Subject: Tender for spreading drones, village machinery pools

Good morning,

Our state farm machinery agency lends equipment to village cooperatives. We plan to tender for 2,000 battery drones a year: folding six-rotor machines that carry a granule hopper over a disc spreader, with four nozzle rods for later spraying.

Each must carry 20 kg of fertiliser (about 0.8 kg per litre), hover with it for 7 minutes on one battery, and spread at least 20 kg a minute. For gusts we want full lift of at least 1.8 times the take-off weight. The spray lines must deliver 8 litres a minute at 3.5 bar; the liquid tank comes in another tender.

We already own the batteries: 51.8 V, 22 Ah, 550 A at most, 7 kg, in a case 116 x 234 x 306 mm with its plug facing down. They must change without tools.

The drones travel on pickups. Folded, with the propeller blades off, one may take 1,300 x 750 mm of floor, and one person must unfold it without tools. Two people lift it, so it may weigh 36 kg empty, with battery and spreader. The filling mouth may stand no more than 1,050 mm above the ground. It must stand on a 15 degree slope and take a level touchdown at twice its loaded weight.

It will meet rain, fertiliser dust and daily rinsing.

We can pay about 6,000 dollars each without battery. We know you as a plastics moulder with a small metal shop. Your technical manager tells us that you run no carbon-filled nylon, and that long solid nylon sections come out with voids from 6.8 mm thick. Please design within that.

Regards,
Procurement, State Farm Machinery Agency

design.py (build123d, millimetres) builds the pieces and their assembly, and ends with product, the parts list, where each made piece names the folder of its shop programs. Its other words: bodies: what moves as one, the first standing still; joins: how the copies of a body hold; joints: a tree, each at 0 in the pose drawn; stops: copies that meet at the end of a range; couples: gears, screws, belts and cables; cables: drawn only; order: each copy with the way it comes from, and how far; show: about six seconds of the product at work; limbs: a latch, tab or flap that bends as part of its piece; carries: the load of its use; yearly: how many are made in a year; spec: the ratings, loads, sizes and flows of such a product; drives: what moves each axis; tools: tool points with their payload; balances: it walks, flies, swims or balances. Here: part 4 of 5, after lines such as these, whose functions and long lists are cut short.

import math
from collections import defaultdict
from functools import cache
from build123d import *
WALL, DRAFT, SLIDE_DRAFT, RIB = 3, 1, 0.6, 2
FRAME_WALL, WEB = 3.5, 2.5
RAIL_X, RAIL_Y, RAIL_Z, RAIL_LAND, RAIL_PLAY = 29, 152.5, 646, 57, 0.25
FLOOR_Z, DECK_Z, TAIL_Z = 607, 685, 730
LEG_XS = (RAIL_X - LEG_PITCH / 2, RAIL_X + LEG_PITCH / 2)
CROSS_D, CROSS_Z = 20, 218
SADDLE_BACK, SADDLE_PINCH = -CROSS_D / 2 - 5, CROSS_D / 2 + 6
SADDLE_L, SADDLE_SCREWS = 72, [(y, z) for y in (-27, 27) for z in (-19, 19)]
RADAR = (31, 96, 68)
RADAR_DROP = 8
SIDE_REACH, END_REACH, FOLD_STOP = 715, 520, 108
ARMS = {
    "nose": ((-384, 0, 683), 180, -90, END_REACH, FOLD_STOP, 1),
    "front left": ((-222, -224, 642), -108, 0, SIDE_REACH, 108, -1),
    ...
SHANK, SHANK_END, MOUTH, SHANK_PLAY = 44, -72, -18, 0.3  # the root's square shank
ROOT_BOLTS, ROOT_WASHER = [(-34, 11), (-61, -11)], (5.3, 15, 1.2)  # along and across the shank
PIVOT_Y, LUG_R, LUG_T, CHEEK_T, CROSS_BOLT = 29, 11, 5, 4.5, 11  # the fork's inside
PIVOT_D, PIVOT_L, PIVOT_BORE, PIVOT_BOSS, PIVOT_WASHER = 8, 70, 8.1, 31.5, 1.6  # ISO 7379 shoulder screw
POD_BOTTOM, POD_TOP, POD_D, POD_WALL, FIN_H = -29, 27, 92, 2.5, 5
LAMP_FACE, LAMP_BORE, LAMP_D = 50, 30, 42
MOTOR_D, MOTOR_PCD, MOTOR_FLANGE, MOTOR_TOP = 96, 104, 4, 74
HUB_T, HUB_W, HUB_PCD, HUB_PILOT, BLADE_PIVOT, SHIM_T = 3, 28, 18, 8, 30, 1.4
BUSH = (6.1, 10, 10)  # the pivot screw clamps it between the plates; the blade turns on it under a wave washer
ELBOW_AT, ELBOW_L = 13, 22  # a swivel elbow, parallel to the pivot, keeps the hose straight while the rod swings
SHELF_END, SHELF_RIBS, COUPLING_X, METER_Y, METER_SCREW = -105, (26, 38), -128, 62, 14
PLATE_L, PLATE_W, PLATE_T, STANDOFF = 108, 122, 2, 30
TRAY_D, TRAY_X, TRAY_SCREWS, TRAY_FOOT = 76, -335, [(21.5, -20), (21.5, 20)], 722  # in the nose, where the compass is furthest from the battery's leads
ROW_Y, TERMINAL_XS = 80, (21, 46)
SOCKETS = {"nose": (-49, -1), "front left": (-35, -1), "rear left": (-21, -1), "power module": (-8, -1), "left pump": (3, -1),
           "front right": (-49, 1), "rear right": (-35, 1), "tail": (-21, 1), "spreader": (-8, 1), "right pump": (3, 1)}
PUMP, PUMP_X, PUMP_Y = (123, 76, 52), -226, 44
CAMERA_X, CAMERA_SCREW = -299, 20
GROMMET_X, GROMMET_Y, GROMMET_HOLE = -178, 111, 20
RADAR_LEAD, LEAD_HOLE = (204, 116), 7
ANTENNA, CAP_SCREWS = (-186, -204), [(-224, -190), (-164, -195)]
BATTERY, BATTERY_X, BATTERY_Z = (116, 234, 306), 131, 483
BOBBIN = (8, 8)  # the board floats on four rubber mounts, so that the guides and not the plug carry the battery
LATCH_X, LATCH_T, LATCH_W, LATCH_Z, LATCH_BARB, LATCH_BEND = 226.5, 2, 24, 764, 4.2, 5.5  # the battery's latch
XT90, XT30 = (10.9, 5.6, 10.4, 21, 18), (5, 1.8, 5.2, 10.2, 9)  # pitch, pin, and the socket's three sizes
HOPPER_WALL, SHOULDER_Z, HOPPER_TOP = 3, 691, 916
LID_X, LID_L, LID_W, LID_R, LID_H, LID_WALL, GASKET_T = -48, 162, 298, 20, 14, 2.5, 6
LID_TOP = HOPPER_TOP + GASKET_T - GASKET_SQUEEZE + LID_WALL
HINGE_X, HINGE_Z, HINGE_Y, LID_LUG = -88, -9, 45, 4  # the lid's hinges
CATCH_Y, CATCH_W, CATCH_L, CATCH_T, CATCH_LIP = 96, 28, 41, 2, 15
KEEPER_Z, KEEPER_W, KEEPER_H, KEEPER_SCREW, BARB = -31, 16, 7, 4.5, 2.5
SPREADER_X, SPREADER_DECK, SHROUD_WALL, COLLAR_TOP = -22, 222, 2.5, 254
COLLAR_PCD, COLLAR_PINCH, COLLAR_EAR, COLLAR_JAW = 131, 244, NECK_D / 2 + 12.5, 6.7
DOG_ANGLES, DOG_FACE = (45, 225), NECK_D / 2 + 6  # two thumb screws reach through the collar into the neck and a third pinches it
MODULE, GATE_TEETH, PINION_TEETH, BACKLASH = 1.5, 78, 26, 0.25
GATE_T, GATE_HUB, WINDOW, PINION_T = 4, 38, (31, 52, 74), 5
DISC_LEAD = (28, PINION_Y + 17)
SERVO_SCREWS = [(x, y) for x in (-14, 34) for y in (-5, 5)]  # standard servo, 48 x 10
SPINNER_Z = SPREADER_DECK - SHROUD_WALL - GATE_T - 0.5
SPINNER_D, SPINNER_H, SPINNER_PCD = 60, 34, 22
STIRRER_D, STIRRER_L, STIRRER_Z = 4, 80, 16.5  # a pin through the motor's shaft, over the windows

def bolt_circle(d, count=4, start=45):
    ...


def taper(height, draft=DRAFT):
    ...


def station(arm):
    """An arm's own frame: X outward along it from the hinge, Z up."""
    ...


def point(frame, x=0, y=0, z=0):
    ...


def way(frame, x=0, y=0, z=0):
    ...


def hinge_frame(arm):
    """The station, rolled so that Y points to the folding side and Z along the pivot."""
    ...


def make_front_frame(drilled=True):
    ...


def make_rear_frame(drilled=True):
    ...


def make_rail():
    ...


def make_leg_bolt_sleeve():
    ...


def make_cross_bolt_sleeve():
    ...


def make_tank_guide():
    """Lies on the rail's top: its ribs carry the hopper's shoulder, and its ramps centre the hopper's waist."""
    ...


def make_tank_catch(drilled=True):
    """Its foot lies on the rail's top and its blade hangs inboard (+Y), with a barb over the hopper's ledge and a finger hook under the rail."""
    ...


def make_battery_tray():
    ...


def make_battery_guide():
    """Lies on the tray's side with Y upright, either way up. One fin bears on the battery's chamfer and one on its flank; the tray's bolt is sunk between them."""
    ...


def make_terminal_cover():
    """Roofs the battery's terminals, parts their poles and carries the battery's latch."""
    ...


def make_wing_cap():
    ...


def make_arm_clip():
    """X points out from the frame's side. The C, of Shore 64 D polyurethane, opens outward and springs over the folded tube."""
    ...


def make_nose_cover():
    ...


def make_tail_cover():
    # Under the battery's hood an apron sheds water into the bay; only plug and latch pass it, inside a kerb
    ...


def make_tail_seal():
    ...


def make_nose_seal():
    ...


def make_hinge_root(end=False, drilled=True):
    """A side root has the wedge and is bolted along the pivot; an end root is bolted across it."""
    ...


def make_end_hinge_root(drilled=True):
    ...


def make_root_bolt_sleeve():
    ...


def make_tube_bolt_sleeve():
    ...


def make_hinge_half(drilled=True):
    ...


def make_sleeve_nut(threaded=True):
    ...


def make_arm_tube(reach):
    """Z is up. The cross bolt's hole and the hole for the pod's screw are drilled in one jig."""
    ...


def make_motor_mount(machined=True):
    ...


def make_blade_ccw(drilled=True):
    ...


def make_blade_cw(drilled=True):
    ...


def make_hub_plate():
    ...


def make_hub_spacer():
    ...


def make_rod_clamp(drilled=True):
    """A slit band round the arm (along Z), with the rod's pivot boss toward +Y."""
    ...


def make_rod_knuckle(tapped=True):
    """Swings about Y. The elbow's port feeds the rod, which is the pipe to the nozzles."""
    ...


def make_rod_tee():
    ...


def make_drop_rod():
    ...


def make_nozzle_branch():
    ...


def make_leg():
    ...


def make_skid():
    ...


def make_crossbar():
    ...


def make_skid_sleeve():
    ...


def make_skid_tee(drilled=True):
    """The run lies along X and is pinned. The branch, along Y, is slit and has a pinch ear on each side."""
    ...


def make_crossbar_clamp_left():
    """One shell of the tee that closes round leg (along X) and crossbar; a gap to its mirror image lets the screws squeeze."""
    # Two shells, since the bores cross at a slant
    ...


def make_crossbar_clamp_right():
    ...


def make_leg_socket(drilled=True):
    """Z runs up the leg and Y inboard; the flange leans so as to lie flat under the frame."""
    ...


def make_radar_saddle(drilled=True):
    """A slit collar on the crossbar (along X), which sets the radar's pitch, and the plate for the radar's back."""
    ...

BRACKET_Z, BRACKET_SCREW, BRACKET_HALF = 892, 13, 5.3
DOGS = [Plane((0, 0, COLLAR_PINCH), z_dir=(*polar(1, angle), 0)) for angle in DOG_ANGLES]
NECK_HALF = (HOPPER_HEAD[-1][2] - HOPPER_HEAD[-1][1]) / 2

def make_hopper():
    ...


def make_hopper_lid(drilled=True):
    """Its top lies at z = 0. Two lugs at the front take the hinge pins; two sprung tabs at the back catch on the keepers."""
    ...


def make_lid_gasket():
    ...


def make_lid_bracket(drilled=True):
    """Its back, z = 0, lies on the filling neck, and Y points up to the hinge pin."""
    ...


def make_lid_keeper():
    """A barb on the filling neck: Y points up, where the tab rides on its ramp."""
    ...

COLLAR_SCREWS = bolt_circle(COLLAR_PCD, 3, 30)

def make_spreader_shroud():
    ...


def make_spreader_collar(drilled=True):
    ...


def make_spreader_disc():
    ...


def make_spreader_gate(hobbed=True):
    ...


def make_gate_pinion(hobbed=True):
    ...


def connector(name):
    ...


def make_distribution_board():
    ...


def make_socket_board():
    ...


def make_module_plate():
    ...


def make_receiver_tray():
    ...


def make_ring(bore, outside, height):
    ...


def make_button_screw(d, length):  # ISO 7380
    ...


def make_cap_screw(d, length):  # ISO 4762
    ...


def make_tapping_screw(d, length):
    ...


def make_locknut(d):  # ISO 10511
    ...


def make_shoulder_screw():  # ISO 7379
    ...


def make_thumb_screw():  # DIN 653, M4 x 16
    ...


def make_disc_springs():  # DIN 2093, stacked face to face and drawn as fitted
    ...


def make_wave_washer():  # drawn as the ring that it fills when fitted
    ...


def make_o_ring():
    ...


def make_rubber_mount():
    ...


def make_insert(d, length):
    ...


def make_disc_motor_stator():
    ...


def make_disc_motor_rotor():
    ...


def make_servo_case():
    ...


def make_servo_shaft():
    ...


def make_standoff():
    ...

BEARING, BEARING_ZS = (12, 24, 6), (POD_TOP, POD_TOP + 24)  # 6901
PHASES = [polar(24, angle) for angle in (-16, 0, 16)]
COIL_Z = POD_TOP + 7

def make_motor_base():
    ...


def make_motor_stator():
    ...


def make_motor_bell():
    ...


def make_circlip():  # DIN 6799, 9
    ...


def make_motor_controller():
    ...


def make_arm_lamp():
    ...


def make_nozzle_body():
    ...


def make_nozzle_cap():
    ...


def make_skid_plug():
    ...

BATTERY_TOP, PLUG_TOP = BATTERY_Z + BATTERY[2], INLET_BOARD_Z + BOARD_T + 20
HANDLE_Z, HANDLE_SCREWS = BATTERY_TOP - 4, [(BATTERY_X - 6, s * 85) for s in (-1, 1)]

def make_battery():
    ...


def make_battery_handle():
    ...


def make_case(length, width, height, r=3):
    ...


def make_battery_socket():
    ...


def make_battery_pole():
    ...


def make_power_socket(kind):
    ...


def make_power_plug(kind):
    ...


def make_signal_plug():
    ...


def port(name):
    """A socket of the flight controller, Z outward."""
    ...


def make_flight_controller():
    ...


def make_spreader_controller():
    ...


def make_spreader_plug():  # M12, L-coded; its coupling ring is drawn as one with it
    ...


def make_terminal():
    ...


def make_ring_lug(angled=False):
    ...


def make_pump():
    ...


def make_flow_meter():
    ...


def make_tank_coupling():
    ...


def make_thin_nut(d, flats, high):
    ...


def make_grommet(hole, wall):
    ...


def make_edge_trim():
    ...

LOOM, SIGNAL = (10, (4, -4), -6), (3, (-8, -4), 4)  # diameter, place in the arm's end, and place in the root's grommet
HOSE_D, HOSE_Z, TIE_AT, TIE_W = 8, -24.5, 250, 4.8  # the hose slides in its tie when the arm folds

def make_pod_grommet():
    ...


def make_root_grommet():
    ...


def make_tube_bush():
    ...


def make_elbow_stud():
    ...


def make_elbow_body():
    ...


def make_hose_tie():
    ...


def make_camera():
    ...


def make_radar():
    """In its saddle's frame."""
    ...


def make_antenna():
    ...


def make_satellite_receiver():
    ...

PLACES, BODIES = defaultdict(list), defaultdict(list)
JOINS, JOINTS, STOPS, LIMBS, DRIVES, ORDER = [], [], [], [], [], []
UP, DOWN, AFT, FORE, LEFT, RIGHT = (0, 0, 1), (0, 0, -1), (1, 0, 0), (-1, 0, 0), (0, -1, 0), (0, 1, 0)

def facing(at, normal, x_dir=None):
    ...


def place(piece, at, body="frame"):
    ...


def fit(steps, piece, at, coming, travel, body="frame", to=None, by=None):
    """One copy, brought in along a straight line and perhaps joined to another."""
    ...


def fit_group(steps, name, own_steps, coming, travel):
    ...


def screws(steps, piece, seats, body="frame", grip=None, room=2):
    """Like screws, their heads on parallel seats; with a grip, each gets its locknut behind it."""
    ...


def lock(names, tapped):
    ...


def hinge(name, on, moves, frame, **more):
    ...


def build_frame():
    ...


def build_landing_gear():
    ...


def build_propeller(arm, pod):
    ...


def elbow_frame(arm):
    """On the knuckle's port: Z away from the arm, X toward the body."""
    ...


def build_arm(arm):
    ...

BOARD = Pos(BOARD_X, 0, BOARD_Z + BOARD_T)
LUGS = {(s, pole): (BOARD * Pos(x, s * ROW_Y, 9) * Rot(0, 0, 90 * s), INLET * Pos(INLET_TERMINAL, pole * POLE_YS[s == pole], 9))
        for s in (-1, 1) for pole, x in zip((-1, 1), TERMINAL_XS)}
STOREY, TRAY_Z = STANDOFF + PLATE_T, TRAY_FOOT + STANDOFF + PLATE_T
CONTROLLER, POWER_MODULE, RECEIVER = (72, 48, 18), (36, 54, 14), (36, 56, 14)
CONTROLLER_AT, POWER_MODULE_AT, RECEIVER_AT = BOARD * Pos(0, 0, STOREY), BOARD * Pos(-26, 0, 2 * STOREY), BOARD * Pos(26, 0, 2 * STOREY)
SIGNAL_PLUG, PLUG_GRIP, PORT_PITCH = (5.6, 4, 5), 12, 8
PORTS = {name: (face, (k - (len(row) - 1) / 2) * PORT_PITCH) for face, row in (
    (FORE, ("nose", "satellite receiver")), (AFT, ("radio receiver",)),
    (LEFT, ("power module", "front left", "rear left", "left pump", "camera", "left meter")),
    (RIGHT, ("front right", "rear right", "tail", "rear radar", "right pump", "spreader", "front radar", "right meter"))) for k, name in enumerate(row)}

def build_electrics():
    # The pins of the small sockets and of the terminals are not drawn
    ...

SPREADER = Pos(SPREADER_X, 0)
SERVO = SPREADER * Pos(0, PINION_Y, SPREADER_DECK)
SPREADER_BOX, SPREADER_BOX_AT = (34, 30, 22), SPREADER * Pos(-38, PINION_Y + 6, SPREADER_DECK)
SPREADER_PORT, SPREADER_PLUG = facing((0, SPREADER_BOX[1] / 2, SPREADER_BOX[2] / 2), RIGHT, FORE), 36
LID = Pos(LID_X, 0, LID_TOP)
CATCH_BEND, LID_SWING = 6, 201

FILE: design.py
def build_hopper():
    steps = [{"put": [hopper := place("Hopper", Location())]}]
    for s in (-1, 1):
        at = facing((LID_X - NECK_HALF, s * HINGE_Y, BRACKET_Z), FORE, (0, -1, 0))
        fit(steps, "Lid bracket", at, FORE, 10)
        screws(steps, "Cap screw M3x12", [at * Pos(k * BRACKET_SCREW, 0, WALL) for k in (-1, 1)], grip=WALL + HOPPER_WALL)
        at = facing((LID_X + NECK_HALF, s * CATCH_Y, LID_TOP + KEEPER_Z), AFT, (0, 1, 0))
        fit(steps, "Lid keeper", at, AFT, 10)
        screws(steps, "Tapping screw 2.9x9.5", [at * Pos(k * KEEPER_SCREW, 0, -HOPPER_WALL) * Rot(180, 0, 0) for k in (-1, 1)])
    own = [{"put": [lid := place("Hopper lid", LID, "lid")]}]
    fit(own, "Lid gasket", LID * Pos(0, 0, -LID_WALL - GASKET_T), DOWN, 40, "lid", lid, "glue")
    fit_group(steps, "lid", own, UP, 40)
    for s in (-1, 1):
        screws(steps, "Cap screw M3x16", [LID * facing((HINGE_X, s * (HINGE_Y + BRACKET_HALF), HINGE_Z), (0, s, 0), UP)], grip=2 * BRACKET_HALF)
    fit_group(ORDER, "hopper", steps, UP, 600)
    JOINS.extend([hopper, under, "rests"] for under in ("Front frame-1", "Tank guide-1", "Tank guide-2"))
    JOINS.extend([hopper, catch, "snap"] for catch in ("Tank catch-1", "Tank catch-2"))
    hinge("lid", "frame", "lid", LID * facing((HINGE_X, 0, HINGE_Z), (0, -1, 0)), range=[0, LID_SWING],
          after={"left catch": CATCH_BEND, "right catch": CATCH_BEND}, holds_by=[lid, "Lid keeper-1"])

    steps = [{"put": [shroud := place("Spreader shroud", SPREADER)]}]
    fit(steps, "Shroud grommet", SPREADER * facing((*DISC_LEAD, SPREADER_DECK), DOWN), UP, 10, to=shroud, by="snap")
    gate = fit(steps, "Spreader gate", SPREADER * Pos(0, 0, SPINNER_Z + 0.05), DOWN, 80, "gate")
    spinner = SPREADER * Pos(0, 0, SPINNER_Z)
    motor = [place("Disc motor stator", spinner), place("Disc motor rotor", spinner, "disc")]
    steps.append({"put": motor, "from": DOWN, "travel": 80})
    lock(screws(steps, "Button screw M3x8", [spinner * Pos(x, y, WALL) for x, y in bolt_circle(SPINNER_PCD)]), motor[0])
    fit(steps, "Stirrer", spinner * facing((-STIRRER_L / 2, 0, STIRRER_Z), AFT), AFT, STIRRER_L / 2 + 6, "disc", motor[1], "press")
    own = [{"put": [collar := place("Spreader collar", SPREADER)]}]
    pinch = SPREADER * facing((COLLAR_EAR, -COLLAR_JAW, COLLAR_PINCH), LEFT, UP)
    dogs = [SPREADER * dog.offset(DOG_FACE).location for dog in DOGS]
    for at in (*dogs, pinch * Pos(0, 0, -2 * COLLAR_JAW) * Rot(180, 0, 0)):
        fit(own, "Insert M4", at * Pos(0, 0, -0.1), way(at, z=1), 10, to=collar, by="press")  # knurled and melted in
    fit_group(steps, "collar", own, UP, 20)
    JOINS.append([collar, hopper, "clamp"])
    screws(steps, "Tapping screw 2.9x9.5", [SPREADER * Pos(x, y, SPREADER_DECK + WALL) for x, y in COLLAR_SCREWS])
    servo = [place("Servo case", SERVO), place("Servo shaft", SERVO, "pinion")]
    steps.append({"put": servo, "from": UP, "travel": 70})
    screws(steps, "Tapping screw 2.9x9.5", [SERVO * Pos(x, y, 12.5) for x, y in SERVO_SCREWS])
    fit(steps, "Spreader controller", SPREADER_BOX_AT, UP, 70, to=shroud, by="glue")  # foam tape
    low = SERVO * Pos(0, 0, -WALL - PINION_T)
    pinion = fit(steps, "Gate pinion", low, DOWN, 70, "pinion")
    fit(steps, "Pinion washer", low * Rot(180, 0, 0), DOWN, 70, "pinion")
    lock(screws(steps, "Button screw M3x8", [low * Rot(180, 0, 0) * Pos(0, 0, 0.5)], "pinion"), servo[1])
    fit(steps, "Spreader disc", SPREADER, DOWN, 50, "disc")
    lock(screws(steps, "Button screw M3x8", [spinner * facing((x, y, -SPINNER_H - WALL), DOWN) for x, y in bolt_circle(SPINNER_PCD)], "disc"), motor[1])
    fit_group(ORDER, "spreader", steps, DOWN, 130)
    for at in (*dogs, pinch):
        screws(ORDER, "Thumb screw M4x16", [at])
    fit(ORDER, "Spreader plug", SPREADER_BOX_AT * SPREADER_PORT, RIGHT, 12)
    hinge("gate", "frame", "gate", spinner * Pos(0, 0, 1), range=[0, 90])
    hinge("pinion", "frame", "pinion", low)
    hinge("disc", "frame", "disc", spinner * Pos(0, 0, -10))
    DRIVES.append({"joint": "gate", "by": servo, "rated": 2.5, "peak": 5, "speed": 110})
    DRIVES.append({"joint": "disc", "by": motor, "rated": 1, "peak": 2, "speed": 1300 * 6})
    return [{"follows": "pinion", "drive": "gate", "ratio": -GATE_TEETH / PINION_TEETH, "between": [pinion, gate]}]


build_frame()
build_landing_gear()
for arm_name in ARMS:
    build_arm(arm_name)
build_electrics()
COUPLES = build_hopper()
for arm_name in ARMS:
    build_propeller(arm_name, station(arm_name) * Pos(ARMS[arm_name][3], 0))
pack = [{"put": [place("Battery", Location(), "battery")]}]
fit(pack, "Battery handle", Location(), UP, 10, "battery")
screws(pack, "Cap screw M4x10", [Pos(*at, HANDLE_Z + 4) for at in HANDLE_SCREWS], "battery")
fit_group(ORDER, "battery", pack, UP, 290)
JOINTS.append({"name": "battery", "type": "slide", "on": "frame", "moves": "battery", "at": (BATTERY_X, 0, RAIL_Z), "axis": UP, "range": [0, 280], "comes_out": True,
               "after": {"battery latch": LATCH_BEND}, "holds_by": "hand"})  # lifted by its handle; let go, it sinks back onto its tray
LIMBS.append({"name": "battery latch", "of": "Terminal cover-1", "at": (LATCH_X + LATCH_T / 2, 0, TAIL_Z + 2), "axis": RIGHT, "range": [0, LATCH_BEND],
              "box": [[LATCH_X - 10, -LATCH_W, TAIL_Z + 2], [LATCH_X + 10, LATCH_W, BATTERY_TOP]]})
STOPS.append({"joint": "battery", "at": 0, "between": ["Battery-1", "Battery tray-1"]})


# ---------------------------------------------------------------- cables and hoses

# The rear radar's lead and the hoses under the side arms lie in the open
CABLES = []
BEND_R, RIBBON_OUT, BOLT_DODGE, HOSE_UNDER = 3.5, 33, 4.5, -57
# Loom and signal lead lie coiled in each tube: the coil gives 63 mm and more, and the fold takes 50
SLACK_FROM, SLACK_R, SLACK_PITCH, SLACK_TURNS = 80, 12, 100, 3
# Across and up in a rail, between the sleeves of the legs' bolts
LANES = {"plus": (150.5, 660), "minus": (150.5, 651.5), "tail loom": (148.5, 641), "side loom": (148.5, 630.5),
         "radar": (144.5, 663), "tail signal": (144.5, 658), "side signal": (144.5, 654)}


def cable(d, *stops, finish="black rubber"):
    """Each stop is a point, (point, direction) or (point, direction, body)."""
    stops = [(stop,) if isinstance(stop[0], (int, float)) else stop for stop in stops]
    through = []
    for k, stop in enumerate(stops):
        here = Vector(stop[0])
        heading = stop[1] if len(stop) > 1 else (here - Vector(stops[k - 1][0])).normalized() + (Vector(stops[k + 1][0]) - here).normalized()
        through.append([stop[2] if len(stop) > 2 else "frame", tuple(here), tuple(Vector(heading).normalized())])
    CABLES.append({"d": d, "finish": finish, "through": through})


def via(frame, at, heading=AFT, body="frame"):
    return point(frame, *at), way(frame, *heading), body


def bends(d, *corners):
    """Stops along straight runs between corners, each rounded to BEND_R diameters or to what its runs leave room for."""
    corners = [Vector(corner) for corner in corners]
    runs = [b - a for a, b in zip(corners, corners[1:])]
    want = [0, *(taper(BEND_R * d, a.get_angle(b) / 2) for a, b in zip(runs, runs[1:])), 0]
    room = [run.length / max(run.length, a + b) for run, a, b in zip(runs, want, want[1:])]
    cuts = [cut * min(room[max(k - 1, 0):k + 1]) for k, cut in enumerate(want)]
    stops = []
    for start, run, a, b in zip(corners, runs, cuts, cuts[1:]):
        ends = (a, run.length - b) if run.length - b - a > 0.5 else (a if b else run.length,)
        stops += [(tuple(start + run.normalized() * along), tuple(run)) for along in ends]
    return stops


def lead(d, *corners, finish="black rubber"):
    cable(d, *bends(d, *corners), finish=finish)


def on_side(s, *corners):
    return [(x, s * y, z) for x, y, z in corners]


def from_plug(name, rise):
    (x, s), top = SOCKETS[name], connector(name)[4] + PLUG_GRIP
    return [point(BOARD, x, s * ROW_Y, z) for z in (top, top + rise)]


def from_controller(name, reach):
    return [point(CONTROLLER_AT * port(name), z=SIGNAL_PLUG[2] + out) for out in (0, reach)]


def ribbon(name, x, z):
    """From a side port, the signal leads run aft side by side and turn outboard behind the battery's terminals."""
    plug, turn = from_controller(name, RIBBON_OUT - PORTS[name][1] / 2)
    return [plug, turn, (x, turn[1], z)]


def loom_way(arm):
    """From the board to the back of an arm's socket."""
    s, (y, z) = SOCKETS[arm][1], LANES["tail loom" if arm == "tail" else "side loom"]
    if arm == "nose":
        return [*from_plug(arm, 34), (-287, -36, 738), (-301, 1, 689)]
    if "front" in arm:
        return [*from_plug(arm, 61), *on_side(s, (-205, 88, 719), (-190, 104, 650))]
    if arm == "tail":
        return [*from_plug(arm, 53), (-213, 131, 707), (-167, 140, 648), (-135, y, z), (198, y, z), (239, 127, 661), (268, 74, 720), (297, 7, 690)]
    return [*from_plug(arm, 27), *on_side(s, (-238, 128, 724), (-195, 142, 666), (-159, y, z), (210, y, z), (233, 108, 660), (231, 138, 698))]


def signal_way(arm):
    s, (y, z) = SOCKETS[arm][1], LANES["tail signal" if arm == "tail" else "side signal"]
    behind = lambda back: point(hinge_frame(arm), SHANK_END - back, 0, SIGNAL[2] + BOLT_DODGE)
    if arm == "nose":
        return [*from_controller(arm, 3), (-297, -7, 690), behind(-12)]
    if "front" in arm:
        return [*from_controller(arm, 3), *on_side(s, (-240, 72, 709), (-228, 89, 689), (-206, 120, 652)), behind(-9)]
    if arm == "tail":
        return [*ribbon(arm, -190, 714), (-168, 129, 688), (-166, y, z), (222, y, z), (274, 83, 721), behind(3)]
    return [*ribbon(arm, -174, 704), *on_side(s, (-174, 131, 686), (-167, y, z), (209, y, z), (249, 119, 679)), behind(11)]


def wire_arm(arm):
    joint, pod, body = hinge_frame(arm), station(arm) * Pos(ARMS[arm][3], 0), f"{arm} arm"
    quarters = [SLACK_FROM + SLACK_PITCH * k / 4 for k in range(4 * SLACK_TURNS + 2 - ARMS[arm][2] % 360 // 90)]
    for (d, end, z), corners, finish in ((LOOM, loom_way(arm), "black rubber"), (SIGNAL, signal_way(arm), "white plastic")):
        r = math.copysign(SLACK_R, z)
        shank = [point(joint, ROOT_BOLTS[1][0] + 3, 0, z + BOLT_DODGE), point(joint, ROOT_BOLTS[0][0] + 9, 0, z), point(joint, MOUTH + CHEEK_T, 0, z)]
        coil = [via(joint * Rot(90 * k, 0, 0), (x, 0, r), (SLACK_PITCH, -math.tau * r, 0), body) for k, x in enumerate(quarters)]
        cable(d, *bends(d, *corners, *shank), via(joint, (CROSS_BOLT, 0, 0.8 * r), AFT, body), *coil,
              *(via(pod, (x, *end), AFT, body) for x in (quarters[-1] + SLACK_PITCH - ARMS[arm][3], -12)), finish=finish)
    for (u, v), y in zip(PHASES, (-9, 0, 9)):
        cable(4, via(pod, (0, y, -4), AFT, body), via(pod, (u, v, POD_TOP - 4), UP, body), via(pod, (u, v, COIL_Z), UP, body))
    cable(2, via(pod, (0, 14, -8), AFT, body), via(pod, (LAMP_FACE - 9, 6, -6), AFT, body))


def plumb_side(s, side):
    pump, meter = Pos(PUMP_X + PUMP[0] / 2, s * PUMP_Y, FLOOR_Z - 34), Pos(COUPLING_X, s * METER_Y, DECK_Z - WALL)
    lead(12, *on_side(s, (COUPLING_X, 11, DECK_Z - WALL - 44), (COUPLING_X, 11, 632), (-127, PUMP_Y - 16, FLOOR_Z - 34)), point(pump, y=-s * 16))
    cable(12, via(pump, (0, s * 16, 0)), via(meter, (0, 0, -72), UP), via(meter, (0, 0, -44), UP))
    ways = {"front": on_side(s, (COUPLING_X - 8, 108, 658), (-156, 126, 594), (-184, 207, 583)),
            "rear": on_side(s, (COUPLING_X + 8, 111, 658), (-98, 118, 603), (-80, 134, 598), (30, 134, 598), (140, 183, 596))}
    for end, x in (("front", -8), ("rear", 8)):
        arm = f"{end} {side}"
        # The hose crosses the hinge on the pivot's line, so that folding takes no length from it
        pivot = point(Pos(0, 0, HOSE_UNDER) * hinge_frame(arm), 0, PIVOT_Y)
        under = [via(station(arm), (u, 0, z), AFT, f"{arm} arm") for u, z in ((130, -35), (TIE_AT, HOSE_Z), (380, HOSE_Z - 14))]
        cable(HOSE_D, *bends(HOSE_D, point(meter, x, s * 27, -24), *ways[end], pivot), *under, via(elbow_frame(arm), (ELBOW_L, 0, ELBOW_AT), FORE, f"{arm} elbow"))


def through_floor(s, u, v, top, bottom):
    return on_side(s, *((GROMMET_X + u, GROMMET_Y + v, z) for z in (top, bottom)))


def wire_battery():
    for (s, pole), (lug, inlet) in LUGS.items():
        y, z = LANES["plus" if pole > 0 else "minus"]
        arch = [(-193, y, 704), (-171, y, z)] if pole > 0 else [(-207, y, 714), (-176, y, z)]
        climb = [(227, y, z), (261, 126, 710), (289, 91, 739)] if pole > 0 else [(231, y, z), (258, 118, 696), (272, 101, 717)]
        back = [(293, s * 76, 736), point(inlet, 52, 0, 4)] if s == pole else [(319, s * 41, 734 - s * 3), point(inlet, 47, 0, 6 + s * 7)]
        lead(8, point(lug, 13, 0, 17), point(lug, 13, 0, 48), *on_side(s, *arch, *climb), *back, point(inlet, 24, 0, 4), finish="red plastic" if pole > 0 else "black rubber")


def wire_body():
    module = lambda x, out: point(POWER_MODULE_AT, x, -POWER_MODULE[1] / 2 - out, POWER_MODULE[2] / 2)
    radio = lambda x, y: point(RECEIVER_AT, x, y, RECEIVER[2] / 2)
    lead(4, *from_plug("power module", 50), module(13, 2), module(13, 0))
    lead(3, *from_controller("power module", 44), module(4, 41), module(4, 0))
    lead(3, *from_controller("radio receiver", 18), radio(33, 0), radio(RECEIVER[0] / 2, 0))
    lead(3, *from_controller("satellite receiver", 7), (-288, 4, 719), (-293, 1, 750), (-298, 0, TRAY_Z + 5), (TRAY_X + 26, 0, TRAY_Z + 5))
    for s, side in ((-1, "left"), (1, "right")):
        plumb_side(s, side)
        notch = [(ANTENNA[0], y, DECK_Z + z) for y, z in ((176, -1.1), (180, -1.1), (200, -6), (-ANTENNA[1] - 3, -6))]
        lead(2, radio(10, s * RECEIVER[1] / 2), radio(10, s * 29), *on_side(s, (-185, 121, 715), (-184, 156, 695), *notch))
        pump = lambda x, z: on_side(s, (PUMP_X + x, 75, z), (PUMP_X + x, PUMP_Y + 26, z))
        lead(4, *from_plug(f"{side} pump", 10), (-215, s * 100, 696), *through_floor(s, -4, -1, 661, 605), *pump(26, 580))
        lead(2.5, *ribbon(f"{side} pump", -175, 694), *through_floor(s, -2, -5, 656, 606), *pump(34, 572), finish="white plastic")
        lead(2.5, *ribbon(f"{side} meter", -168, 692), *through_floor(s, 5, -5, 614, 579), *on_side(s, (COUPLING_X - 12, METER_Y + 12, 636), (COUPLING_X - 12, METER_Y + 12, DECK_Z - WALL - 34)))
    lead(2.5, *ribbon("camera", -190, 709), *through_floor(-1, 1, -7, 693, 630), (-178, -104, 592), (CAMERA_X, -63, FLOOR_Z - 18), (CAMERA_X, -14, FLOOR_Z - 18))
    plug = lambda u, out: point(SPREADER_BOX_AT * SPREADER_PORT, 0, u, SPREADER_PLUG + out)
    lead(4, *from_plug("spreader", 9), (-228, 95, 696), *through_floor(1, -1, 5, 655, 605), (-112, 88, 520), (-112, 88, 310), (-74, 147, 257), plug(1.5, 13), plug(1.5, 0))
    lead(2.5, *ribbon("spreader", -170, 692), *through_floor(1, 0, 0, 649, 613), (-108, 86, 522), (-108, 86, 304), (-72, 141, 240), plug(-2, 10), plug(-2, 0))
    box = lambda y, z, out: point(SPREADER_BOX_AT, SPREADER_BOX[0] / 2 + out, y, z)
    cable(2.5, via(SPREADER_BOX_AT, (10, -8, SPREADER_BOX[2]), UP), via(SERVO, (-10, 0, 34)))
    hole, motor = SPREADER * Pos(*DISC_LEAD, SPREADER_DECK), SPREADER * Rot(0, 0, 70)
    lead(4, box(11, 16, 0), point(hole, z=16), point(hole, z=-17), point(motor, 70, 0, SPINNER_Z - 15), point(motor, SPINNER_D / 2, 0, SPINNER_Z - 4))
    radar = lambda x, out: (x, RADAR[1] / 2 + out, CROSS_Z - RADAR_DROP)
    lead(3, *ribbon("front radar", -189, 707), *through_floor(1, 5, 2, 653, 606), (-112, 94, 522), (-112, 94, 330), radar(LEG_XS[0] - 23, 30), radar(LEG_XS[0] - 23, 0))
    y, z = LANES["radar"]
    inside = bends(4, *ribbon("rear radar", -207, 717), (-165, 137, 710), (-172, y, z), (228, y, z), (221, 132, 734), (*RADAR_LEAD, 734), (*RADAR_LEAD, FLOOR_Z - 4))
    cable(4, *inside, (184, 150, 500), (180, 204, 290), ((184, 170, 230), (0, -1, -0.2)), (radar(LEG_XS[1] + 23, 0), LEFT))


for arm_name in ARMS:
    wire_arm(arm_name)
wire_battery()
wire_body()

if __name__ == "__main__":
    assembly = Compound(children=[
        *[at * make_front_frame() for at in PLACES["Front frame"]],  # Front frame
        *[at * make_rear_frame() for at in PLACES["Rear frame"]],  # Rear frame
        *[at * make_rail() for at in PLACES["Rail"]],  # Rail
        *[at * make_leg_bolt_sleeve() for at in PLACES["Leg bolt sleeve"]],  # Leg bolt sleeve
        *[at * make_cross_bolt_sleeve() for at in PLACES["Cross bolt sleeve"]],  # Cross bolt sleeve
        *[at * make_root_bolt_sleeve() for at in PLACES["Root bolt sleeve"]],  # Root bolt sleeve
        *[at * make_tube_bolt_sleeve() for at in PLACES["Tube bolt sleeve"]],  # Tube bolt sleeve
        *[at * make_tank_guide() for at in PLACES["Tank guide"]],  # Tank guide

        *[at * make_tank_catch() for at in PLACES["Tank catch"]],  # Tank catch
        *[at * make_battery_guide() for at in PLACES["Battery guide"]],  # Battery guide
        *[at * make_battery_tray() for at in PLACES["Battery tray"]],  # Battery tray
        *[at * make_terminal_cover() for at in PLACES["Terminal cover"]],  # Terminal cover
        *[at * make_wing_cap() for at in PLACES["Wing cap"]],  # Wing cap
        *[at * make_arm_clip() for at in PLACES["Arm clip"]],  # Arm clip
        *[at * make_nose_cover() for at in PLACES["Nose cover"]],  # Nose cover
        *[at * make_tail_cover() for at in PLACES["Tail cover"]],  # Tail cover
        *[at * make_hinge_root() for at in PLACES["Hinge root"]],  # Hinge root
        *[at * make_end_hinge_root() for at in PLACES["End hinge root"]],  # End hinge root
        *[at * make_hinge_half() for at in PLACES["Hinge half"]],  # Hinge half
        *[at * make_sleeve_nut() for at in PLACES["Sleeve nut"]],  # Sleeve nut
        *[at * make_motor_mount() for at in PLACES["Motor mount"]],  # Motor mount
        *[at * make_blade_ccw() for at in PLACES["Blade CCW"]],  # Blade CCW
        *[at * make_blade_cw() for at in PLACES["Blade CW"]],  # Blade CW
        *[at * make_hub_plate() for at in PLACES["Hub plate"]],  # Hub plate
        *[at * make_hub_spacer() for at in PLACES["Hub spacer"]],  # Hub spacer
        *[at * make_rod_clamp() for at in PLACES["Rod clamp"]],  # Rod clamp
        *[at * make_rod_knuckle() for at in PLACES["Rod knuckle"]],  # Rod knuckle
        *[at * make_rod_tee() for at in PLACES["Rod tee"]],  # Rod tee
        *[at * make_drop_rod() for at in PLACES["Drop rod"]],  # Drop rod
        *[at * make_nozzle_branch() for at in PLACES["Nozzle branch"]],  # Nozzle branch
        *[at * make_leg() for at in PLACES["Leg"]],  # Leg
        *[at * make_skid() for at in PLACES["Skid"]],  # Skid
        *[at * make_crossbar() for at in PLACES["Crossbar"]],  # Crossbar
        *[at * make_skid_sleeve() for at in PLACES["Skid sleeve"]],  # Skid sleeve
        *[at * make_skid_tee() for at in PLACES["Skid tee"]],  # Skid tee
        *[at * make_crossbar_clamp_left() for at in PLACES["Crossbar clamp left"]],  # Crossbar clamp left
        *[at * make_crossbar_clamp_right() for at in PLACES["Crossbar clamp right"]],  # Crossbar clamp right
        *[at * make_leg_socket() for at in PLACES["Leg socket"]],  # Leg socket
        *[at * make_radar_saddle() for at in PLACES["Radar saddle"]],  # Radar saddle
        *[at * make_hopper() for at in PLACES["Hopper"]],  # Hopper
        *[at * make_hopper_lid() for at in PLACES["Hopper lid"]],  # Hopper lid
        *[at * make_lid_gasket() for at in PLACES["Lid gasket"]],  # Lid gasket
        *[at * make_lid_bracket() for at in PLACES["Lid bracket"]],  # Lid bracket
        *[at * make_lid_keeper() for at in PLACES["Lid keeper"]],  # Lid keeper
        *[at * make_spreader_shroud() for at in PLACES["Spreader shroud"]],  # Spreader shroud
        *[at * make_spreader_collar() for at in PLACES["Spreader collar"]],  # Spreader collar
        *[at * make_spreader_disc() for at in PLACES["Spreader disc"]],  # Spreader disc
        *[at * make_spreader_gate() for at in PLACES["Spreader gate"]],  # Spreader gate
        *[at * make_gate_pinion() for at in PLACES["Gate pinion"]],  # Gate pinion
        *[at * make_distribution_board() for at in PLACES["Distribution board"]],  # Distribution board
        *[at * make_socket_board() for at in PLACES["Socket board"]],  # Socket board
        *[at * make_module_plate() for at in PLACES["Module plate"]],  # Module plate
        *[at * make_receiver_tray() for at in PLACES["Receiver tray"]],  # Receiver tray
        *[at * make_arm_tube(SIDE_REACH) for at in PLACES["Side arm tube"]],  # Side arm tube
        *[at * make_arm_tube(END_REACH) for at in PLACES["End arm tube"]],  # End arm tube
        *[at * make_motor_base() for at in PLACES["Motor base"]],  # Motor base
        *[at * make_motor_stator() for at in PLACES["Motor stator"]],  # Motor stator
        *[at * make_motor_bell() for at in PLACES["Motor bell"]],  # Motor bell
        *[at * make_circlip() for at in PLACES["Motor circlip"]],  # Motor circlip
        *[at * make_ring(15.9, *BEARING[1:]) for at in PLACES["Bearing outer ring"]],  # Bearing outer ring
        *[at * make_ring(BEARING[0], 15.8, BEARING[2]) for at in PLACES["Bearing inner ring"]],  # Bearing inner ring
        *[at * make_motor_controller() for at in PLACES["Motor controller"]],  # Motor controller
        *[at * make_arm_lamp() for at in PLACES["Arm lamp"]],  # Arm lamp
        *[at * make_ring(BUSH[1] + 0.2, 25, SHIM_T) for at in PLACES["Blade washer"]],  # Blade washer
        *[at * make_ring(*BUSH) for at in PLACES["Blade bush"]],  # Blade bush
        *[at * make_wave_washer() for at in PLACES["Wave washer"]],  # Wave washer
        *[at * make_nozzle_body() for at in PLACES["Nozzle body"]],  # Nozzle body
        *[at * make_nozzle_cap() for at in PLACES["Nozzle cap"]],  # Nozzle cap
        *[at * make_elbow_stud() for at in PLACES["Elbow stud"]],  # Elbow stud
        *[at * make_elbow_body() for at in PLACES["Elbow body"]],  # Elbow body
        *[at * make_skid_plug() for at in PLACES["Skid plug"]],  # Skid plug
        *[at * make_battery() for at in PLACES["Battery"]],  # Battery
        *[at * make_battery_handle() for at in PLACES["Battery handle"]],  # Battery handle
        *[at * make_battery_socket() for at in PLACES["Battery socket"]],  # Battery socket
        *[at * make_battery_pole() for at in PLACES["Battery pole"]],  # Battery pole
        *[at * make_power_socket(XT90) for at in PLACES["Power socket"]],  # Power socket
        *[at * make_power_plug(XT90) for at in PLACES["Power plug"]],  # Power plug
        *[at * make_power_socket(XT30) for at in PLACES["Small power socket"]],  # Small power socket
        *[at * make_power_plug(XT30) for at in PLACES["Small power plug"]],  # Small power plug
        *[at * make_signal_plug() for at in PLACES["Signal plug"]],  # Signal plug
        *[at * make_spreader_plug() for at in PLACES["Spreader plug"]],  # Spreader plug
        *[at * make_terminal() for at in PLACES["Terminal"]],  # Terminal
        *[at * make_ring_lug() for at in PLACES["Ring lug"]],  # Ring lug
        *[at * make_ring_lug(angled=True) for at in PLACES["Angled ring lug"]],  # Angled ring lug
        *[at * make_standoff() for at in PLACES["Standoff"]],  # Standoff
        *[at * make_rubber_mount() for at in PLACES["Rubber mount"]],  # Rubber mount
        *[at * make_flight_controller() for at in PLACES["Flight controller"]],  # Flight controller
        *[at * make_case(*POWER_MODULE) for at in PLACES["Power module"]],  # Power module
        *[at * make_case(*RECEIVER) for at in PLACES["Radio receiver"]],  # Radio receiver
        *[at * make_satellite_receiver() for at in PLACES["Satellite receiver"]],  # Satellite receiver
        *[at * make_antenna() for at in PLACES["Antenna"]],  # Antenna
        *[at * make_thin_nut(6, 10, 3) for at in PLACES["Antenna nut"]],  # Antenna nut
        *[at * make_camera() for at in PLACES["Camera"]],  # Camera
        *[at * make_radar() for at in PLACES["Radar"]],  # Radar
        *[at * make_pump() for at in PLACES["Pump"]],  # Pump
        *[at * make_flow_meter() for at in PLACES["Flow meter"]],  # Flow meter
        *[at * make_tank_coupling() for at in PLACES["Tank coupling"]],  # Tank coupling
        *[at * make_thin_nut(16, 22, 4.5) for at in PLACES["Coupling nut"]],  # Coupling nut
        *[at * make_grommet(GROMMET_HOLE, FRAME_WALL) for at in PLACES["Grommet"]],  # Grommet
        *[at * make_grommet(LEAD_HOLE, FRAME_WALL) for at in PLACES["Small grommet"]],  # Small grommet
        *[at * make_grommet(LEAD_HOLE, SHROUD_WALL) for at in PLACES["Shroud grommet"]],  # Shroud grommet
        *[at * make_pod_grommet() for at in PLACES["Pod grommet"]],  # Pod grommet
        *[at * make_root_grommet() for at in PLACES["Root grommet"]],  # Root grommet
        *[at * make_tube_bush() for at in PLACES["Tube bush"]],  # Tube bush
        *[at * make_o_ring() for at in PLACES["Nut O-ring"]],  # Nut O-ring
        *[at * make_nose_seal() for at in PLACES["Nose seal"]],  # Nose seal
        *[at * make_tail_seal() for at in PLACES["Tail seal"]],  # Tail seal
        *[at * make_edge_trim() for at in PLACES["Edge trim"]],  # Edge trim
        *[at * make_hose_tie() for at in PLACES["Hose tie"]],  # Hose tie
        *[at * make_ring(6.4, 12, 0.5) for at in PLACES["Spring washer"]],  # Spring washer
        *[at * make_disc_motor_stator() for at in PLACES["Disc motor stator"]],  # Disc motor stator
        *[at * make_disc_motor_rotor() for at in PLACES["Disc motor rotor"]],  # Disc motor rotor
        *[at * make_ring(2.4, STIRRER_D + 0.06, STIRRER_L) for at in PLACES["Stirrer"]],  # Stirrer
        *[at * make_servo_case() for at in PLACES["Servo case"]],  # Servo case
        *[at * make_servo_shaft() for at in PLACES["Servo shaft"]],  # Servo shaft
        *[at * make_spreader_controller() for at in PLACES["Spreader controller"]],  # Spreader controller
        *[at * make_insert(3, 5) for at in PLACES["Insert M3"]],  # Insert M3
        *[at * make_insert(4, 5) for at in PLACES["Insert M4"]],  # Insert M4
        *[at * make_insert(5, 8) for at in PLACES["Insert M5"]],  # Insert M5
        *[at * make_ring(5.3, 10, 1) for at in PLACES["Rod washer"]],  # Rod washer
        *[at * make_ring(3.2, 7, 0.5) for at in PLACES["Pinion washer"]],  # Pinion washer
        *[at * make_ring(*ROOT_WASHER) for at in PLACES["Large washer M5"]],  # Large washer M5
        *[at * make_ring(6.4, 12, PIVOT_WASHER) for at in PLACES["Washer M6"]],  # Washer M6
        *[at * make_ring(8.4, 16, PIVOT_WASHER) for at in PLACES["Washer M8"]],  # Washer M8
        *[at * make_disc_springs() for at in PLACES["Disc springs"]],  # Disc springs
        *[at * make_shoulder_screw() for at in PLACES["Pivot screw"]],  # Pivot screw
        *[at * make_button_screw(3, 6) for at in PLACES["Button screw M3x6"]],  # Button screw M3x6
        *[at * make_thumb_screw() for at in PLACES["Thumb screw M4x16"]],  # Thumb screw M4x16
        *[at * make_button_screw(3, 8) for at in PLACES["Button screw M3x8"]],  # Button screw M3x8
        *[at * make_button_screw(5, 25) for at in PLACES["Button screw M5x25"]],  # Button screw M5x25
        *[at * make_button_screw(6, 10) for at in PLACES["Button screw M6x10"]],  # Button screw M6x10
        *[at * make_button_screw(6, 25) for at in PLACES["Button screw M6x25"]],  # Button screw M6x25
        *[at * make_button_screw(6, 55) for at in PLACES["Button screw M6x55"]],  # Button screw M6x55
        *[at * make_cap_screw(3, 12) for at in PLACES["Cap screw M3x12"]],  # Cap screw M3x12
        *[at * make_cap_screw(3, 16) for at in PLACES["Cap screw M3x16"]],  # Cap screw M3x16
        *[at * make_cap_screw(3, 25) for at in PLACES["Cap screw M3x25"]],  # Cap screw M3x25
        *[at * make_cap_screw(3, 35) for at in PLACES["Cap screw M3x35"]],  # Cap screw M3x35
        *[at * make_cap_screw(4, 10) for at in PLACES["Cap screw M4x10"]],  # Cap screw M4x10
        *[at * make_cap_screw(4, 16) for at in PLACES["Cap screw M4x16"]],  # Cap screw M4x16
        *[at * make_cap_screw(4, 25) for at in PLACES["Cap screw M4x25"]],  # Cap screw M4x25
        *[at * make_cap_screw(4, 65) for at in PLACES["Cap screw M4x65"]],  # Cap screw M4x65
        *[at * make_cap_screw(4, 70) for at in PLACES["Cap screw M4x70"]],  # Cap screw M4x70
        *[at * make_cap_screw(5, 65) for at in PLACES["Cap screw M5x65"]],  # Cap screw M5x65
        *[at * make_cap_screw(5, 90) for at in PLACES["Cap screw M5x90"]],  # Cap screw M5x90
        *[at * make_tapping_screw(2.9, 9.5) for at in PLACES["Tapping screw 2.9x9.5"]],  # Tapping screw 2.9x9.5
        *[at * make_tapping_screw(3.9, 13) for at in PLACES["Tapping screw 3.9x13"]],  # Tapping screw 3.9x13
        *[at * make_locknut(3) for at in PLACES["Locknut M3"]],  # Locknut M3
        *[at * make_locknut(4) for at in PLACES["Locknut M4"]],  # Locknut M4
        *[at * make_locknut(5) for at in PLACES["Locknut M5"]],  # Locknut M5
        *[at * make_locknut(6) for at in PLACES["Locknut M6"]],  # Locknut M6
    ])


def thread(male, d, pitch, at, z0, z1):
    return {"male": male, "d": d, "pitch": pitch, "from": [*at, z0], "to": [*at, z1]}


MOTOR = "brushless outrunner motor 96 mm, 100 rpm/V, 14S, 3700 W peak, on two sealed 6901 bearings"
SPINNER = "sealed brushless outrunner motor 60 x 34, 35 rpm/V, 14S 180 W, with a cross-drilled through shaft and lip seal"
GATE_SERVO = "waterproof 270 degree servo 7.4 V, 2 N m"
PACK = "hard-cased lithium battery pack 14S 51.8 V 22 Ah 25 C with protection board and thermistor"
BATTERY_SOCKET = "anti-spark two-pole battery socket 60 V 250 A, 550 A peak"
ELBOW = "push-in swivel elbow M8 for 8 mm hose, 10 bar, with collet and friction O-ring"

product = {
    "name": "Agricultural hexacopter with granule spreader",
    "yearly": 2000,
    "pieces": {
        "Front frame": {"folder": "front_frame", "material": "PA6-GF30", "finish": "#1b1b1d plastic"},
        "Rear frame": {"folder": "rear_frame", "material": "PA6-GF30", "finish": "#1b1b1d plastic"},
        "Rail": {"folder": "rail", "material": "aluminium 6063-T6", "finish": "#1b1b1d anodised aluminium"},
        "Leg bolt sleeve": {"folder": "leg_bolt_sleeve", "material": "aluminium 6061-T6", "finish": "aluminium"},
        "Cross bolt sleeve": {"folder": "cross_bolt_sleeve", "material": "aluminium 6061-T6", "finish": "aluminium"},
        "Root bolt sleeve": {"folder": "root_bolt_sleeve", "material": "aluminium 6061-T6", "finish": "aluminium"},
        "Tube bolt sleeve": {"folder": "tube_bolt_sleeve", "material": "aluminium 6061-T6", "finish": "aluminium"},
        "Tank guide": {"folder": "tank_guide", "material": "PA6-GF30", "finish": "#1b1b1d plastic"},
        "Tank catch": {"folder": "tank_catch", "material": "PA6-GF30", "finish": "#1b1b1d plastic"},
        "Battery guide": {"folder": "battery_guide", "material": "PA6-GF30", "finish": "#6c6c6e plastic"},
        "Battery tray": {"folder": "battery_tray", "material": "aluminium 5052-H32", "finish": "aluminium"},
        "Terminal cover": {"folder": "terminal_cover", "material": "PA6-GF30", "finish": "#1b1b1d plastic"},
        "Wing cap": {"folder": "wing_cap", "material": "aluminium 5052-H32", "finish": "#1b1b1d anodised aluminium"},
        "Arm clip": {"folder": "arm_clip", "material": "TPU", "finish": "#1b1b1d plastic"},
        "Nose cover": {"folder": "nose_cover", "material": "ASA", "finish": "#d9201f plastic"},
        "Tail cover": {"folder": "tail_cover", "material": "ASA", "finish": "#d9201f plastic"},
        "Hinge root": {"folder": "hinge_root", "material": "PA6-GF30", "finish": "#1b1b1d plastic"},
        "End hinge root": {"folder": "end_hinge_root", "material": "aluminium A380", "finish": "black paint"},
        "Hinge half": {"folder": "hinge_half", "material": "PA6-GF30", "finish": "#1b1b1d plastic"},
        "Sleeve nut": {"folder": "sleeve_nut", "material": "PA6-GF30", "finish": "#1b1b1d plastic"},
        "Motor mount": {"folder": "motor_mount", "material": "aluminium A380", "finish": "black paint"},
        "Blade CCW": {"folder": "blade_ccw", "material": "PA6-GF30", "finish": "#2a2a2c plastic"},
        "Blade CW": {"folder": "blade_cw", "material": "PA6-GF30", "finish": "#2a2a2c plastic"},
        "Hub plate": {"folder": "hub_plate", "material": "aluminium 6061-T6", "finish": "#1b1b1d anodised aluminium"},
        "Hub spacer": {"folder": "hub_spacer", "material": "aluminium 6061-T6", "finish": "#1b1b1d anodised aluminium"},
        "Rod clamp": {"folder": "rod_clamp", "material": "PA6-GF30", "finish": "#1b1b1d plastic"},
        "Rod knuckle": {"folder": "rod_knuckle", "material": "PA6-GF30", "finish": "#1b1b1d plastic"},
        "Rod tee": {"folder": "rod_tee", "material": "PA6-GF30", "finish": "#1b1b1d plastic"},
        "Drop rod": {"folder": "drop_rod", "material": "aluminium 6061-T6", "finish": "#1b1b1d anodised aluminium"},
        "Nozzle branch": {"folder": "nozzle_branch", "material": "aluminium 6061-T4", "finish": "#1b1b1d anodised aluminium"},
        "Leg": {"folder": "leg", "material": "aluminium 6061-T6", "finish": "#1b1b1d anodised aluminium"},
        "Skid": {"folder": "skid", "material": "aluminium 6061-T6", "finish": "#1b1b1d anodised aluminium"},
        "Crossbar": {"folder": "crossbar", "material": "aluminium 6061-T6", "finish": "#1b1b1d anodised aluminium"},
        "Skid sleeve": {"folder": "skid_sleeve", "material": "foam", "finish": "black rubber"},
        "Skid tee": {"folder": "skid_tee", "material": "PA6-GF30", "finish": "#1b1b1d plastic"},
        "Crossbar clamp left": {"folder": "crossbar_clamp_left", "material": "PA6-GF30", "finish": "#1b1b1d plastic"},
        "Crossbar clamp right": {"folder": "crossbar_clamp_right", "material": "PA6-GF30", "finish": "#1b1b1d plastic"},
        "Leg socket": {"folder": "leg_socket", "material": "PA6-GF30", "finish": "#1b1b1d plastic"},
        "Radar saddle": {"folder": "radar_saddle", "material": "PA6-GF30", "finish": "#1b1b1d plastic"},
        "Hopper": {"folder": "hopper", "material": "HDPE", "finish": "#e6e6e4 plastic"},
        "Hopper lid": {"folder": "hopper_lid", "material": "ASA", "finish": "#262628 plastic"},
        "Lid gasket": {"folder": "lid_gasket", "material": "foam", "finish": "black rubber"},
        "Lid bracket": {"folder": "lid_bracket", "material": "PA6-GF30", "finish": "#1b1b1d plastic"},
        "Lid keeper": {"folder": "lid_keeper", "material": "acetal (POM)", "finish": "#1b1b1d plastic"},
        "Spreader shroud": {"folder": "spreader_shroud", "material": "PA6-GF30", "finish": "#1b1b1d plastic"},
        "Spreader collar": {"folder": "spreader_collar", "material": "PA6-GF30", "finish": "#1b1b1d plastic"},
        "Spreader disc": {"folder": "spreader_disc", "material": "PA6-GF30", "finish": "#1b1b1d plastic"},
        "Spreader gate": {"folder": "spreader_gate", "material": "stainless steel 304", "finish": "stainless steel"},
        "Gate pinion": {"folder": "gate_pinion", "material": "stainless steel 304", "finish": "stainless steel"},
        "Distribution board": {"folder": "distribution_board", "material": "FR4", "finish": "black plastic"},
        "Socket board": {"folder": "socket_board", "material": "FR4", "finish": "green plastic"},
        "Module plate": {"folder": "module_plate", "material": "aluminium 5052-H32", "finish": "#1b1b1d anodised aluminium"},
        "Receiver tray": {"folder": "receiver_tray", "material": "aluminium 5052-H32", "finish": "#1b1b1d anodised aluminium"},
        "Side arm tube": {"bought": "roll-wrapped carbon tube 40 x 37, 678 long, cross-drilled", "finish": "#1b1b1d plastic", "material": "carbon fibre", "grams": 190},
        "End arm tube": {"bought": "roll-wrapped carbon tube 40 x 37, 483 long, cross-drilled", "finish": "#1b1b1d plastic", "material": "carbon fibre", "grams": 136},
        "Motor base": {"bought": MOTOR, "finish": "#1b1b1d anodised aluminium", "material": "aluminium", "grams": 95},
        "Motor stator": {"bought": MOTOR, "finish": "copper", "material": "copper", "grams": 430},
        "Motor bell": {"bought": MOTOR, "finish": "#1b1b1d anodised aluminium", "material": "steel", "grams": 310, "threads": [thread(False, 3, 0.5, at, MOTOR_TOP, MOTOR_TOP - 11) for at in bolt_circle(HUB_PCD)]},
        "Motor circlip": {"bought": MOTOR, "finish": "steel", "material": "steel", "grams": 1},
        "Bearing outer ring": {"bought": MOTOR, "finish": "steel", "material": "steel", "grams": 7},
        "Bearing inner ring": {"bought": MOTOR, "finish": "steel", "material": "steel", "grams": 4},
        "Motor controller": {"bought": "potted field-oriented motor controller 14S 80 A, 120 A peak, IP67", "finish": "aluminium", "material": "aluminium", "grams": 95},
        "Arm lamp": {"bought": "LED navigation lamp 5 V 1 W, IP67", "finish": "#dcdcdc plastic", "material": "PC", "grams": 18},
        "Blade washer": {"bought": "nylon friction washer 10.2 x 25 x 1.4", "finish": "black plastic", "material": "PA6", "grams": 0.5},
        "Blade bush": {"bought": "ground stainless spacer bush 6.1 x 10 x 10", "finish": "stainless steel", "material": "stainless steel", "grams": 3.9},
        "Wave washer": {"bought": "wave washer with three waves, 10.5 x 20 x 0.2, 1.4 free, 60 N at 0.6", "finish": "stainless steel", "material": "stainless steel", "grams": 0.4},
        "Nozzle body": {"bought": "nozzle body with drip valve, push-in for 12 mm tube", "finish": "black plastic", "material": "acetal", "grams": 12, "threads": [thread(True, 13, 2, (0, 0), -14, -22)]},
        "Nozzle cap": {"bought": "wing cap with 110 degree flat fan tip", "finish": "#c8231e plastic", "material": "acetal", "grams": 5, "threads": [thread(False, 13, 2, (0, 0), -14, -22)]},
        "Elbow stud": {"bought": ELBOW, "finish": "black plastic", "material": "acetal", "grams": 2, "threads": [thread(True, 8, 1.25, (0, 0), 0, -6)]},
        "Elbow body": {"bought": ELBOW, "finish": "black plastic", "material": "acetal", "grams": 5},
        "Skid plug": {"bought": "ribbed tube plug for 22 x 1.5 tube", "finish": "black plastic", "material": "LDPE", "grams": 5},
        "Battery": {"bought": PACK, "finish": "#6c6c6e plastic", "material": "PC", "grams": 6950, "threads": [thread(False, 4, 0.7, at, HANDLE_Z, HANDLE_Z - 8) for at in HANDLE_SCREWS]},
        "Battery handle": {"bought": PACK, "finish": "#2a2a2c plastic", "material": "PC", "grams": 50},
        "Battery socket": {"bought": BATTERY_SOCKET, "finish": "#e2b21c plastic", "material": "PA6", "grams": 11},
        "Battery pole": {"bought": BATTERY_SOCKET, "finish": "brass", "material": "copper", "grams": 12},
        "Power socket": {"bought": "XT90 board socket 45 A, 90 A peak", "finish": "#e2b21c plastic", "material": "PA6", "grams": 8},
        "Power plug": {"bought": "XT90 cable plug 45 A, 90 A peak", "finish": "#e2b21c plastic", "material": "PA6", "grams": 8},
        "Small power socket": {"bought": "XT30 board socket 15 A", "finish": "#e2b21c plastic", "material": "PA6", "grams": 1},
        "Small power plug": {"bought": "XT30 cable plug 15 A", "finish": "#e2b21c plastic", "material": "PA6", "grams": 1},
        "Signal plug": {"bought": "keyed four-pole signal plug, 1 mm pitch", "finish": "white plastic", "material": "PA6", "grams": 0.3},
        "Spreader plug": {"bought": "M12 L-coded cable plug, five poles, 63 V 16 A, IP67", "finish": "black plastic", "material": "PA6", "grams": 18, "threads": [thread(False, 12, 1, (0, 0), 1, 9)]},
        "Terminal": {"bought": "M6 solder-in power terminal, 36 pins, 300 A", "finish": "tin", "material": "brass", "grams": 17, "threads": [thread(False, 6, 1, (0, 0), 9, 0)]},
        "Ring lug": {"bought": "ring lug 16 mm2 M6", "finish": "tin", "material": "copper", "grams": 7},
        "Angled ring lug": {"bought": "90 degree ring lug 16 mm2 M6", "finish": "tin", "material": "copper", "grams": 7},
        "Standoff": {"bought": "male-female hexagon spacer M3 x 30", "finish": "brass", "material": "brass", "grams": 6, "threads": [thread(True, 3, 0.5, (0, 0), 0, -6), thread(False, 3, 0.5, (0, 0), STANDOFF, STANDOFF - 8)]},
        "Rubber mount": {"bought": "rubber bobbin mount 8 x 8, M3 male and female", "finish": "black rubber", "material": "rubber", "grams": 1.5, "threads": [thread(True, 3, 0.5, (0, 0), 0, -6), thread(False, 3, 0.5, (0, 0), BOBBIN[1], BOBBIN[1] - 4.5)]},
        "Flight controller": {"bought": "agricultural flight controller with IMU and barometer, 5 V 3 W, IP65", "finish": "aluminium", "material": "aluminium", "grams": 90},
        "Power module": {"bought": "fused power module 14S to 5 V 3 A and 12 V 3 A, IP65", "finish": "dark grey paint", "material": "aluminium", "grams": 45},
        "Radio receiver": {"bought": "2.4 GHz control and video receiver 12 V 3 W, IP65", "finish": "black plastic", "material": "ABS", "grams": 40},
        "Satellite receiver": {"bought": "GNSS receiver with compass, 5 V, IP65", "finish": "light grey plastic", "material": "ABS", "grams": 40},
        "Antenna": {"bought": "2.4 GHz stud antenna", "finish": "black plastic", "material": "ABS", "grams": 22, "threads": [thread(True, 6, 1, (0, 0), 0, -9)]},
        "Antenna nut": {"bought": "ISO4035 M6", "finish": "stainless steel"},
        "Camera": {"bought": "flight camera 12 V 2 W, IP67", "finish": "black plastic", "material": "ABS", "grams": 40},
        "Radar": {"bought": "24 GHz obstacle radar 12 V 3 W, IP67", "finish": "#232325 plastic", "material": "PC", "grams": 190, "threads": [thread(False, 3, 0.5, at, SADDLE_BACK, SADDLE_BACK - 8) for at in SADDLE_SCREWS]},
        "Pump": {"bought": "brushless diaphragm pump with driver, 44 to 61 V 150 W, 5 L/min, 0.35 MPa, IP67", "finish": "black plastic", "material": "PA6", "grams": 388},
        "Flow meter": {"bought": "flow meter 5 V with 12 mm inlet and twin 8 mm outlets", "finish": "black plastic", "material": "PP", "grams": 55, "threads": [thread(False, 3, 0.5, (0, s * METER_SCREW), 0, -8) for s in (-1, 1)]},
        "Tank coupling": {"bought": "self-closing bulkhead coupling with twin 12 mm outlets", "finish": "black plastic", "material": "PP", "grams": 35, "threads": [thread(True, 16, 1.5, (0, 0), 0, WALL + 5)]},
        "Coupling nut": {"bought": "nylon bulkhead nut M16 x 1.5", "finish": "black plastic", "material": "PA6", "grams": 2, "threads": [thread(False, 16, 1.5, (0, 0), 0, 4.5)]},
        "Grommet": {"bought": "slit cable grommet for a 20 mm hole in a 3.5 mm wall", "finish": "black rubber", "material": "silicone", "grams": 2},
        "Small grommet": {"bought": "slit cable grommet for a 7 mm hole in a 3.5 mm wall", "finish": "black rubber", "material": "silicone", "grams": 0.4},
        "Shroud grommet": {"bought": "slit cable grommet for a 7 mm hole in a 2.5 mm wall", "finish": "black rubber", "material": "silicone", "grams": 0.4},
        "Pod grommet": {"bought": "ribbed grommet plug for a 37 mm bore, pierced and slit for two leads", "finish": "black rubber", "material": "silicone", "grams": 6},
        "Root grommet": {"bought": "membrane grommet for a 26 mm hole, pierced and slit for two leads", "finish": "black rubber", "material": "silicone", "grams": 4},
        "Tube bush": {"bought": "nylon edge bush for a 37 mm bore", "finish": "black plastic", "material": "PA6", "grams": 2},
        "Nut O-ring": {"bought": "ORING 40x2"},
        "Nose seal": {"bought": "self-adhesive closed-cell foam tape 3 x 2, 1070 long", "finish": "black rubber", "material": "foam", "grams": 1},
        "Tail seal": {"bought": "self-adhesive closed-cell foam tape 3 x 2, 1500 long", "finish": "black rubber", "material": "foam", "grams": 1.5},
        "Edge trim": {"bought": "clip-on rubber edge trim for 2 mm sheet, 290 long", "finish": "black rubber", "material": "rubber", "grams": 10},
        "Hose tie": {"bought": "nylon cable tie 4.8 x 200", "finish": "black plastic", "material": "PA6", "grams": 1},
        "Spring washer": {"bought": "DIN137 M6", "finish": "stainless steel"},
        "Disc motor stator": {"bought": SPINNER, "finish": "#1b1b1d anodised aluminium", "material": "aluminium", "grams": 210, "threads": [thread(False, 3, 0.5, at, 0, -7) for at in bolt_circle(SPINNER_PCD)]},
        "Disc motor rotor": {"bought": SPINNER, "finish": "#1b1b1d anodised aluminium", "material": "steel", "grams": 140, "threads": [thread(False, 3, 0.5, at, -SPINNER_H, 6.5 - SPINNER_H) for at in bolt_circle(SPINNER_PCD)]},
        "Stirrer": {"bought": "stainless spring pin ISO 8752, 4 x 80", "finish": "stainless steel", "material": "stainless steel", "grams": 5},
        "Servo case": {"bought": GATE_SERVO, "finish": "black plastic", "material": "PA6", "grams": 58},
        "Servo shaft": {"bought": GATE_SERVO, "finish": "stainless steel", "material": "steel", "grams": 4, "threads": [thread(False, 3, 0.5, (0, 0), -WALL - PINION_T, 2)]},
        "Spreader controller": {"bought": "potted spreader controller 14S 5 A with 7.4 V servo supply and M12 socket", "finish": "black plastic", "material": "ABS", "grams": 48,
                                "threads": [{"male": True, "d": 12, "pitch": 1, "from": point(SPREADER_PORT), "to": point(SPREADER_PORT, z=9)}]},
        "Insert M3": {"bought": "INSERT M3x5"},
        "Insert M4": {"bought": "INSERT M4x5"},
        "Insert M5": {"bought": "INSERT M5x8"},
        "Rod washer": {"bought": "NYLON M5"},
        "Pinion washer": {"bought": "ISO7089 M3", "finish": "stainless steel"},
        "Large washer M5": {"bought": "large washer ISO 7093, 5.3 x 15 x 1.2", "finish": "stainless steel", "material": "stainless steel", "grams": 1.5},
        "Washer M6": {"bought": "ISO7089 M6", "finish": "stainless steel"},
        "Washer M8": {"bought": "ISO7089 M8", "finish": "stainless steel"},
        "Disc springs": {"bought": "six disc springs DIN 2093, 18 x 8.2 x 0.8, 7.8 free", "finish": "blackened steel", "material": "steel", "grams": 7.6},
        "Pivot screw": {"bought": "shoulder screw ISO 7379, 8 x 70, M6", "finish": "blackened steel", "material": "steel", "grams": 35, "threads": [thread(True, 6, 1, (0, 0), -PIVOT_L, -PIVOT_L - 11)]},
        "Button screw M3x6": {"bought": "ISO7380 M3x6", "finish": "stainless steel"},
        "Thumb screw M4x16": {"bought": "knurled thumb screw DIN 653, M4 x 16", "finish": "stainless steel", "material": "stainless steel", "grams": 7, "threads": [thread(True, 4, 0.7, (0, 0), 0, -16)]},
        "Button screw M3x8": {"bought": "ISO7380 M3x8", "finish": "stainless steel"},
        "Button screw M5x25": {"bought": "ISO7380 M5x25", "finish": "stainless steel"},
        "Button screw M6x10": {"bought": "ISO7380 M6x10", "finish": "stainless steel"},
        "Button screw M6x25": {"bought": "ISO7380 M6x25", "finish": "stainless steel"},
        "Button screw M6x55": {"bought": "ISO7380 M6x55", "finish": "stainless steel"},
        "Cap screw M3x12": {"bought": "ISO4762 M3x12", "finish": "stainless steel"},
        "Cap screw M3x16": {"bought": "ISO4762 M3x16", "finish": "stainless steel"},
        "Cap screw M3x25": {"bought": "ISO4762 M3x25", "finish": "stainless steel"},
        "Cap screw M3x35": {"bought": "ISO4762 M3x35", "finish": "stainless steel"},
        "Cap screw M4x10": {"bought": "ISO4762 M4x10", "finish": "stainless steel"},
        "Cap screw M4x16": {"bought": "ISO4762 M4x16", "finish": "stainless steel"},
        "Cap screw M4x25": {"bought": "ISO4762 M4x25", "finish": "stainless steel"},
        "Cap screw M4x65": {"bought": "ISO4762 M4x65", "finish": "stainless steel"},
        "Cap screw M4x70": {"bought": "ISO4762 M4x70", "finish": "stainless steel"},
        "Cap screw M5x65": {"bought": "ISO4762 M5x65", "finish": "stainless steel"},
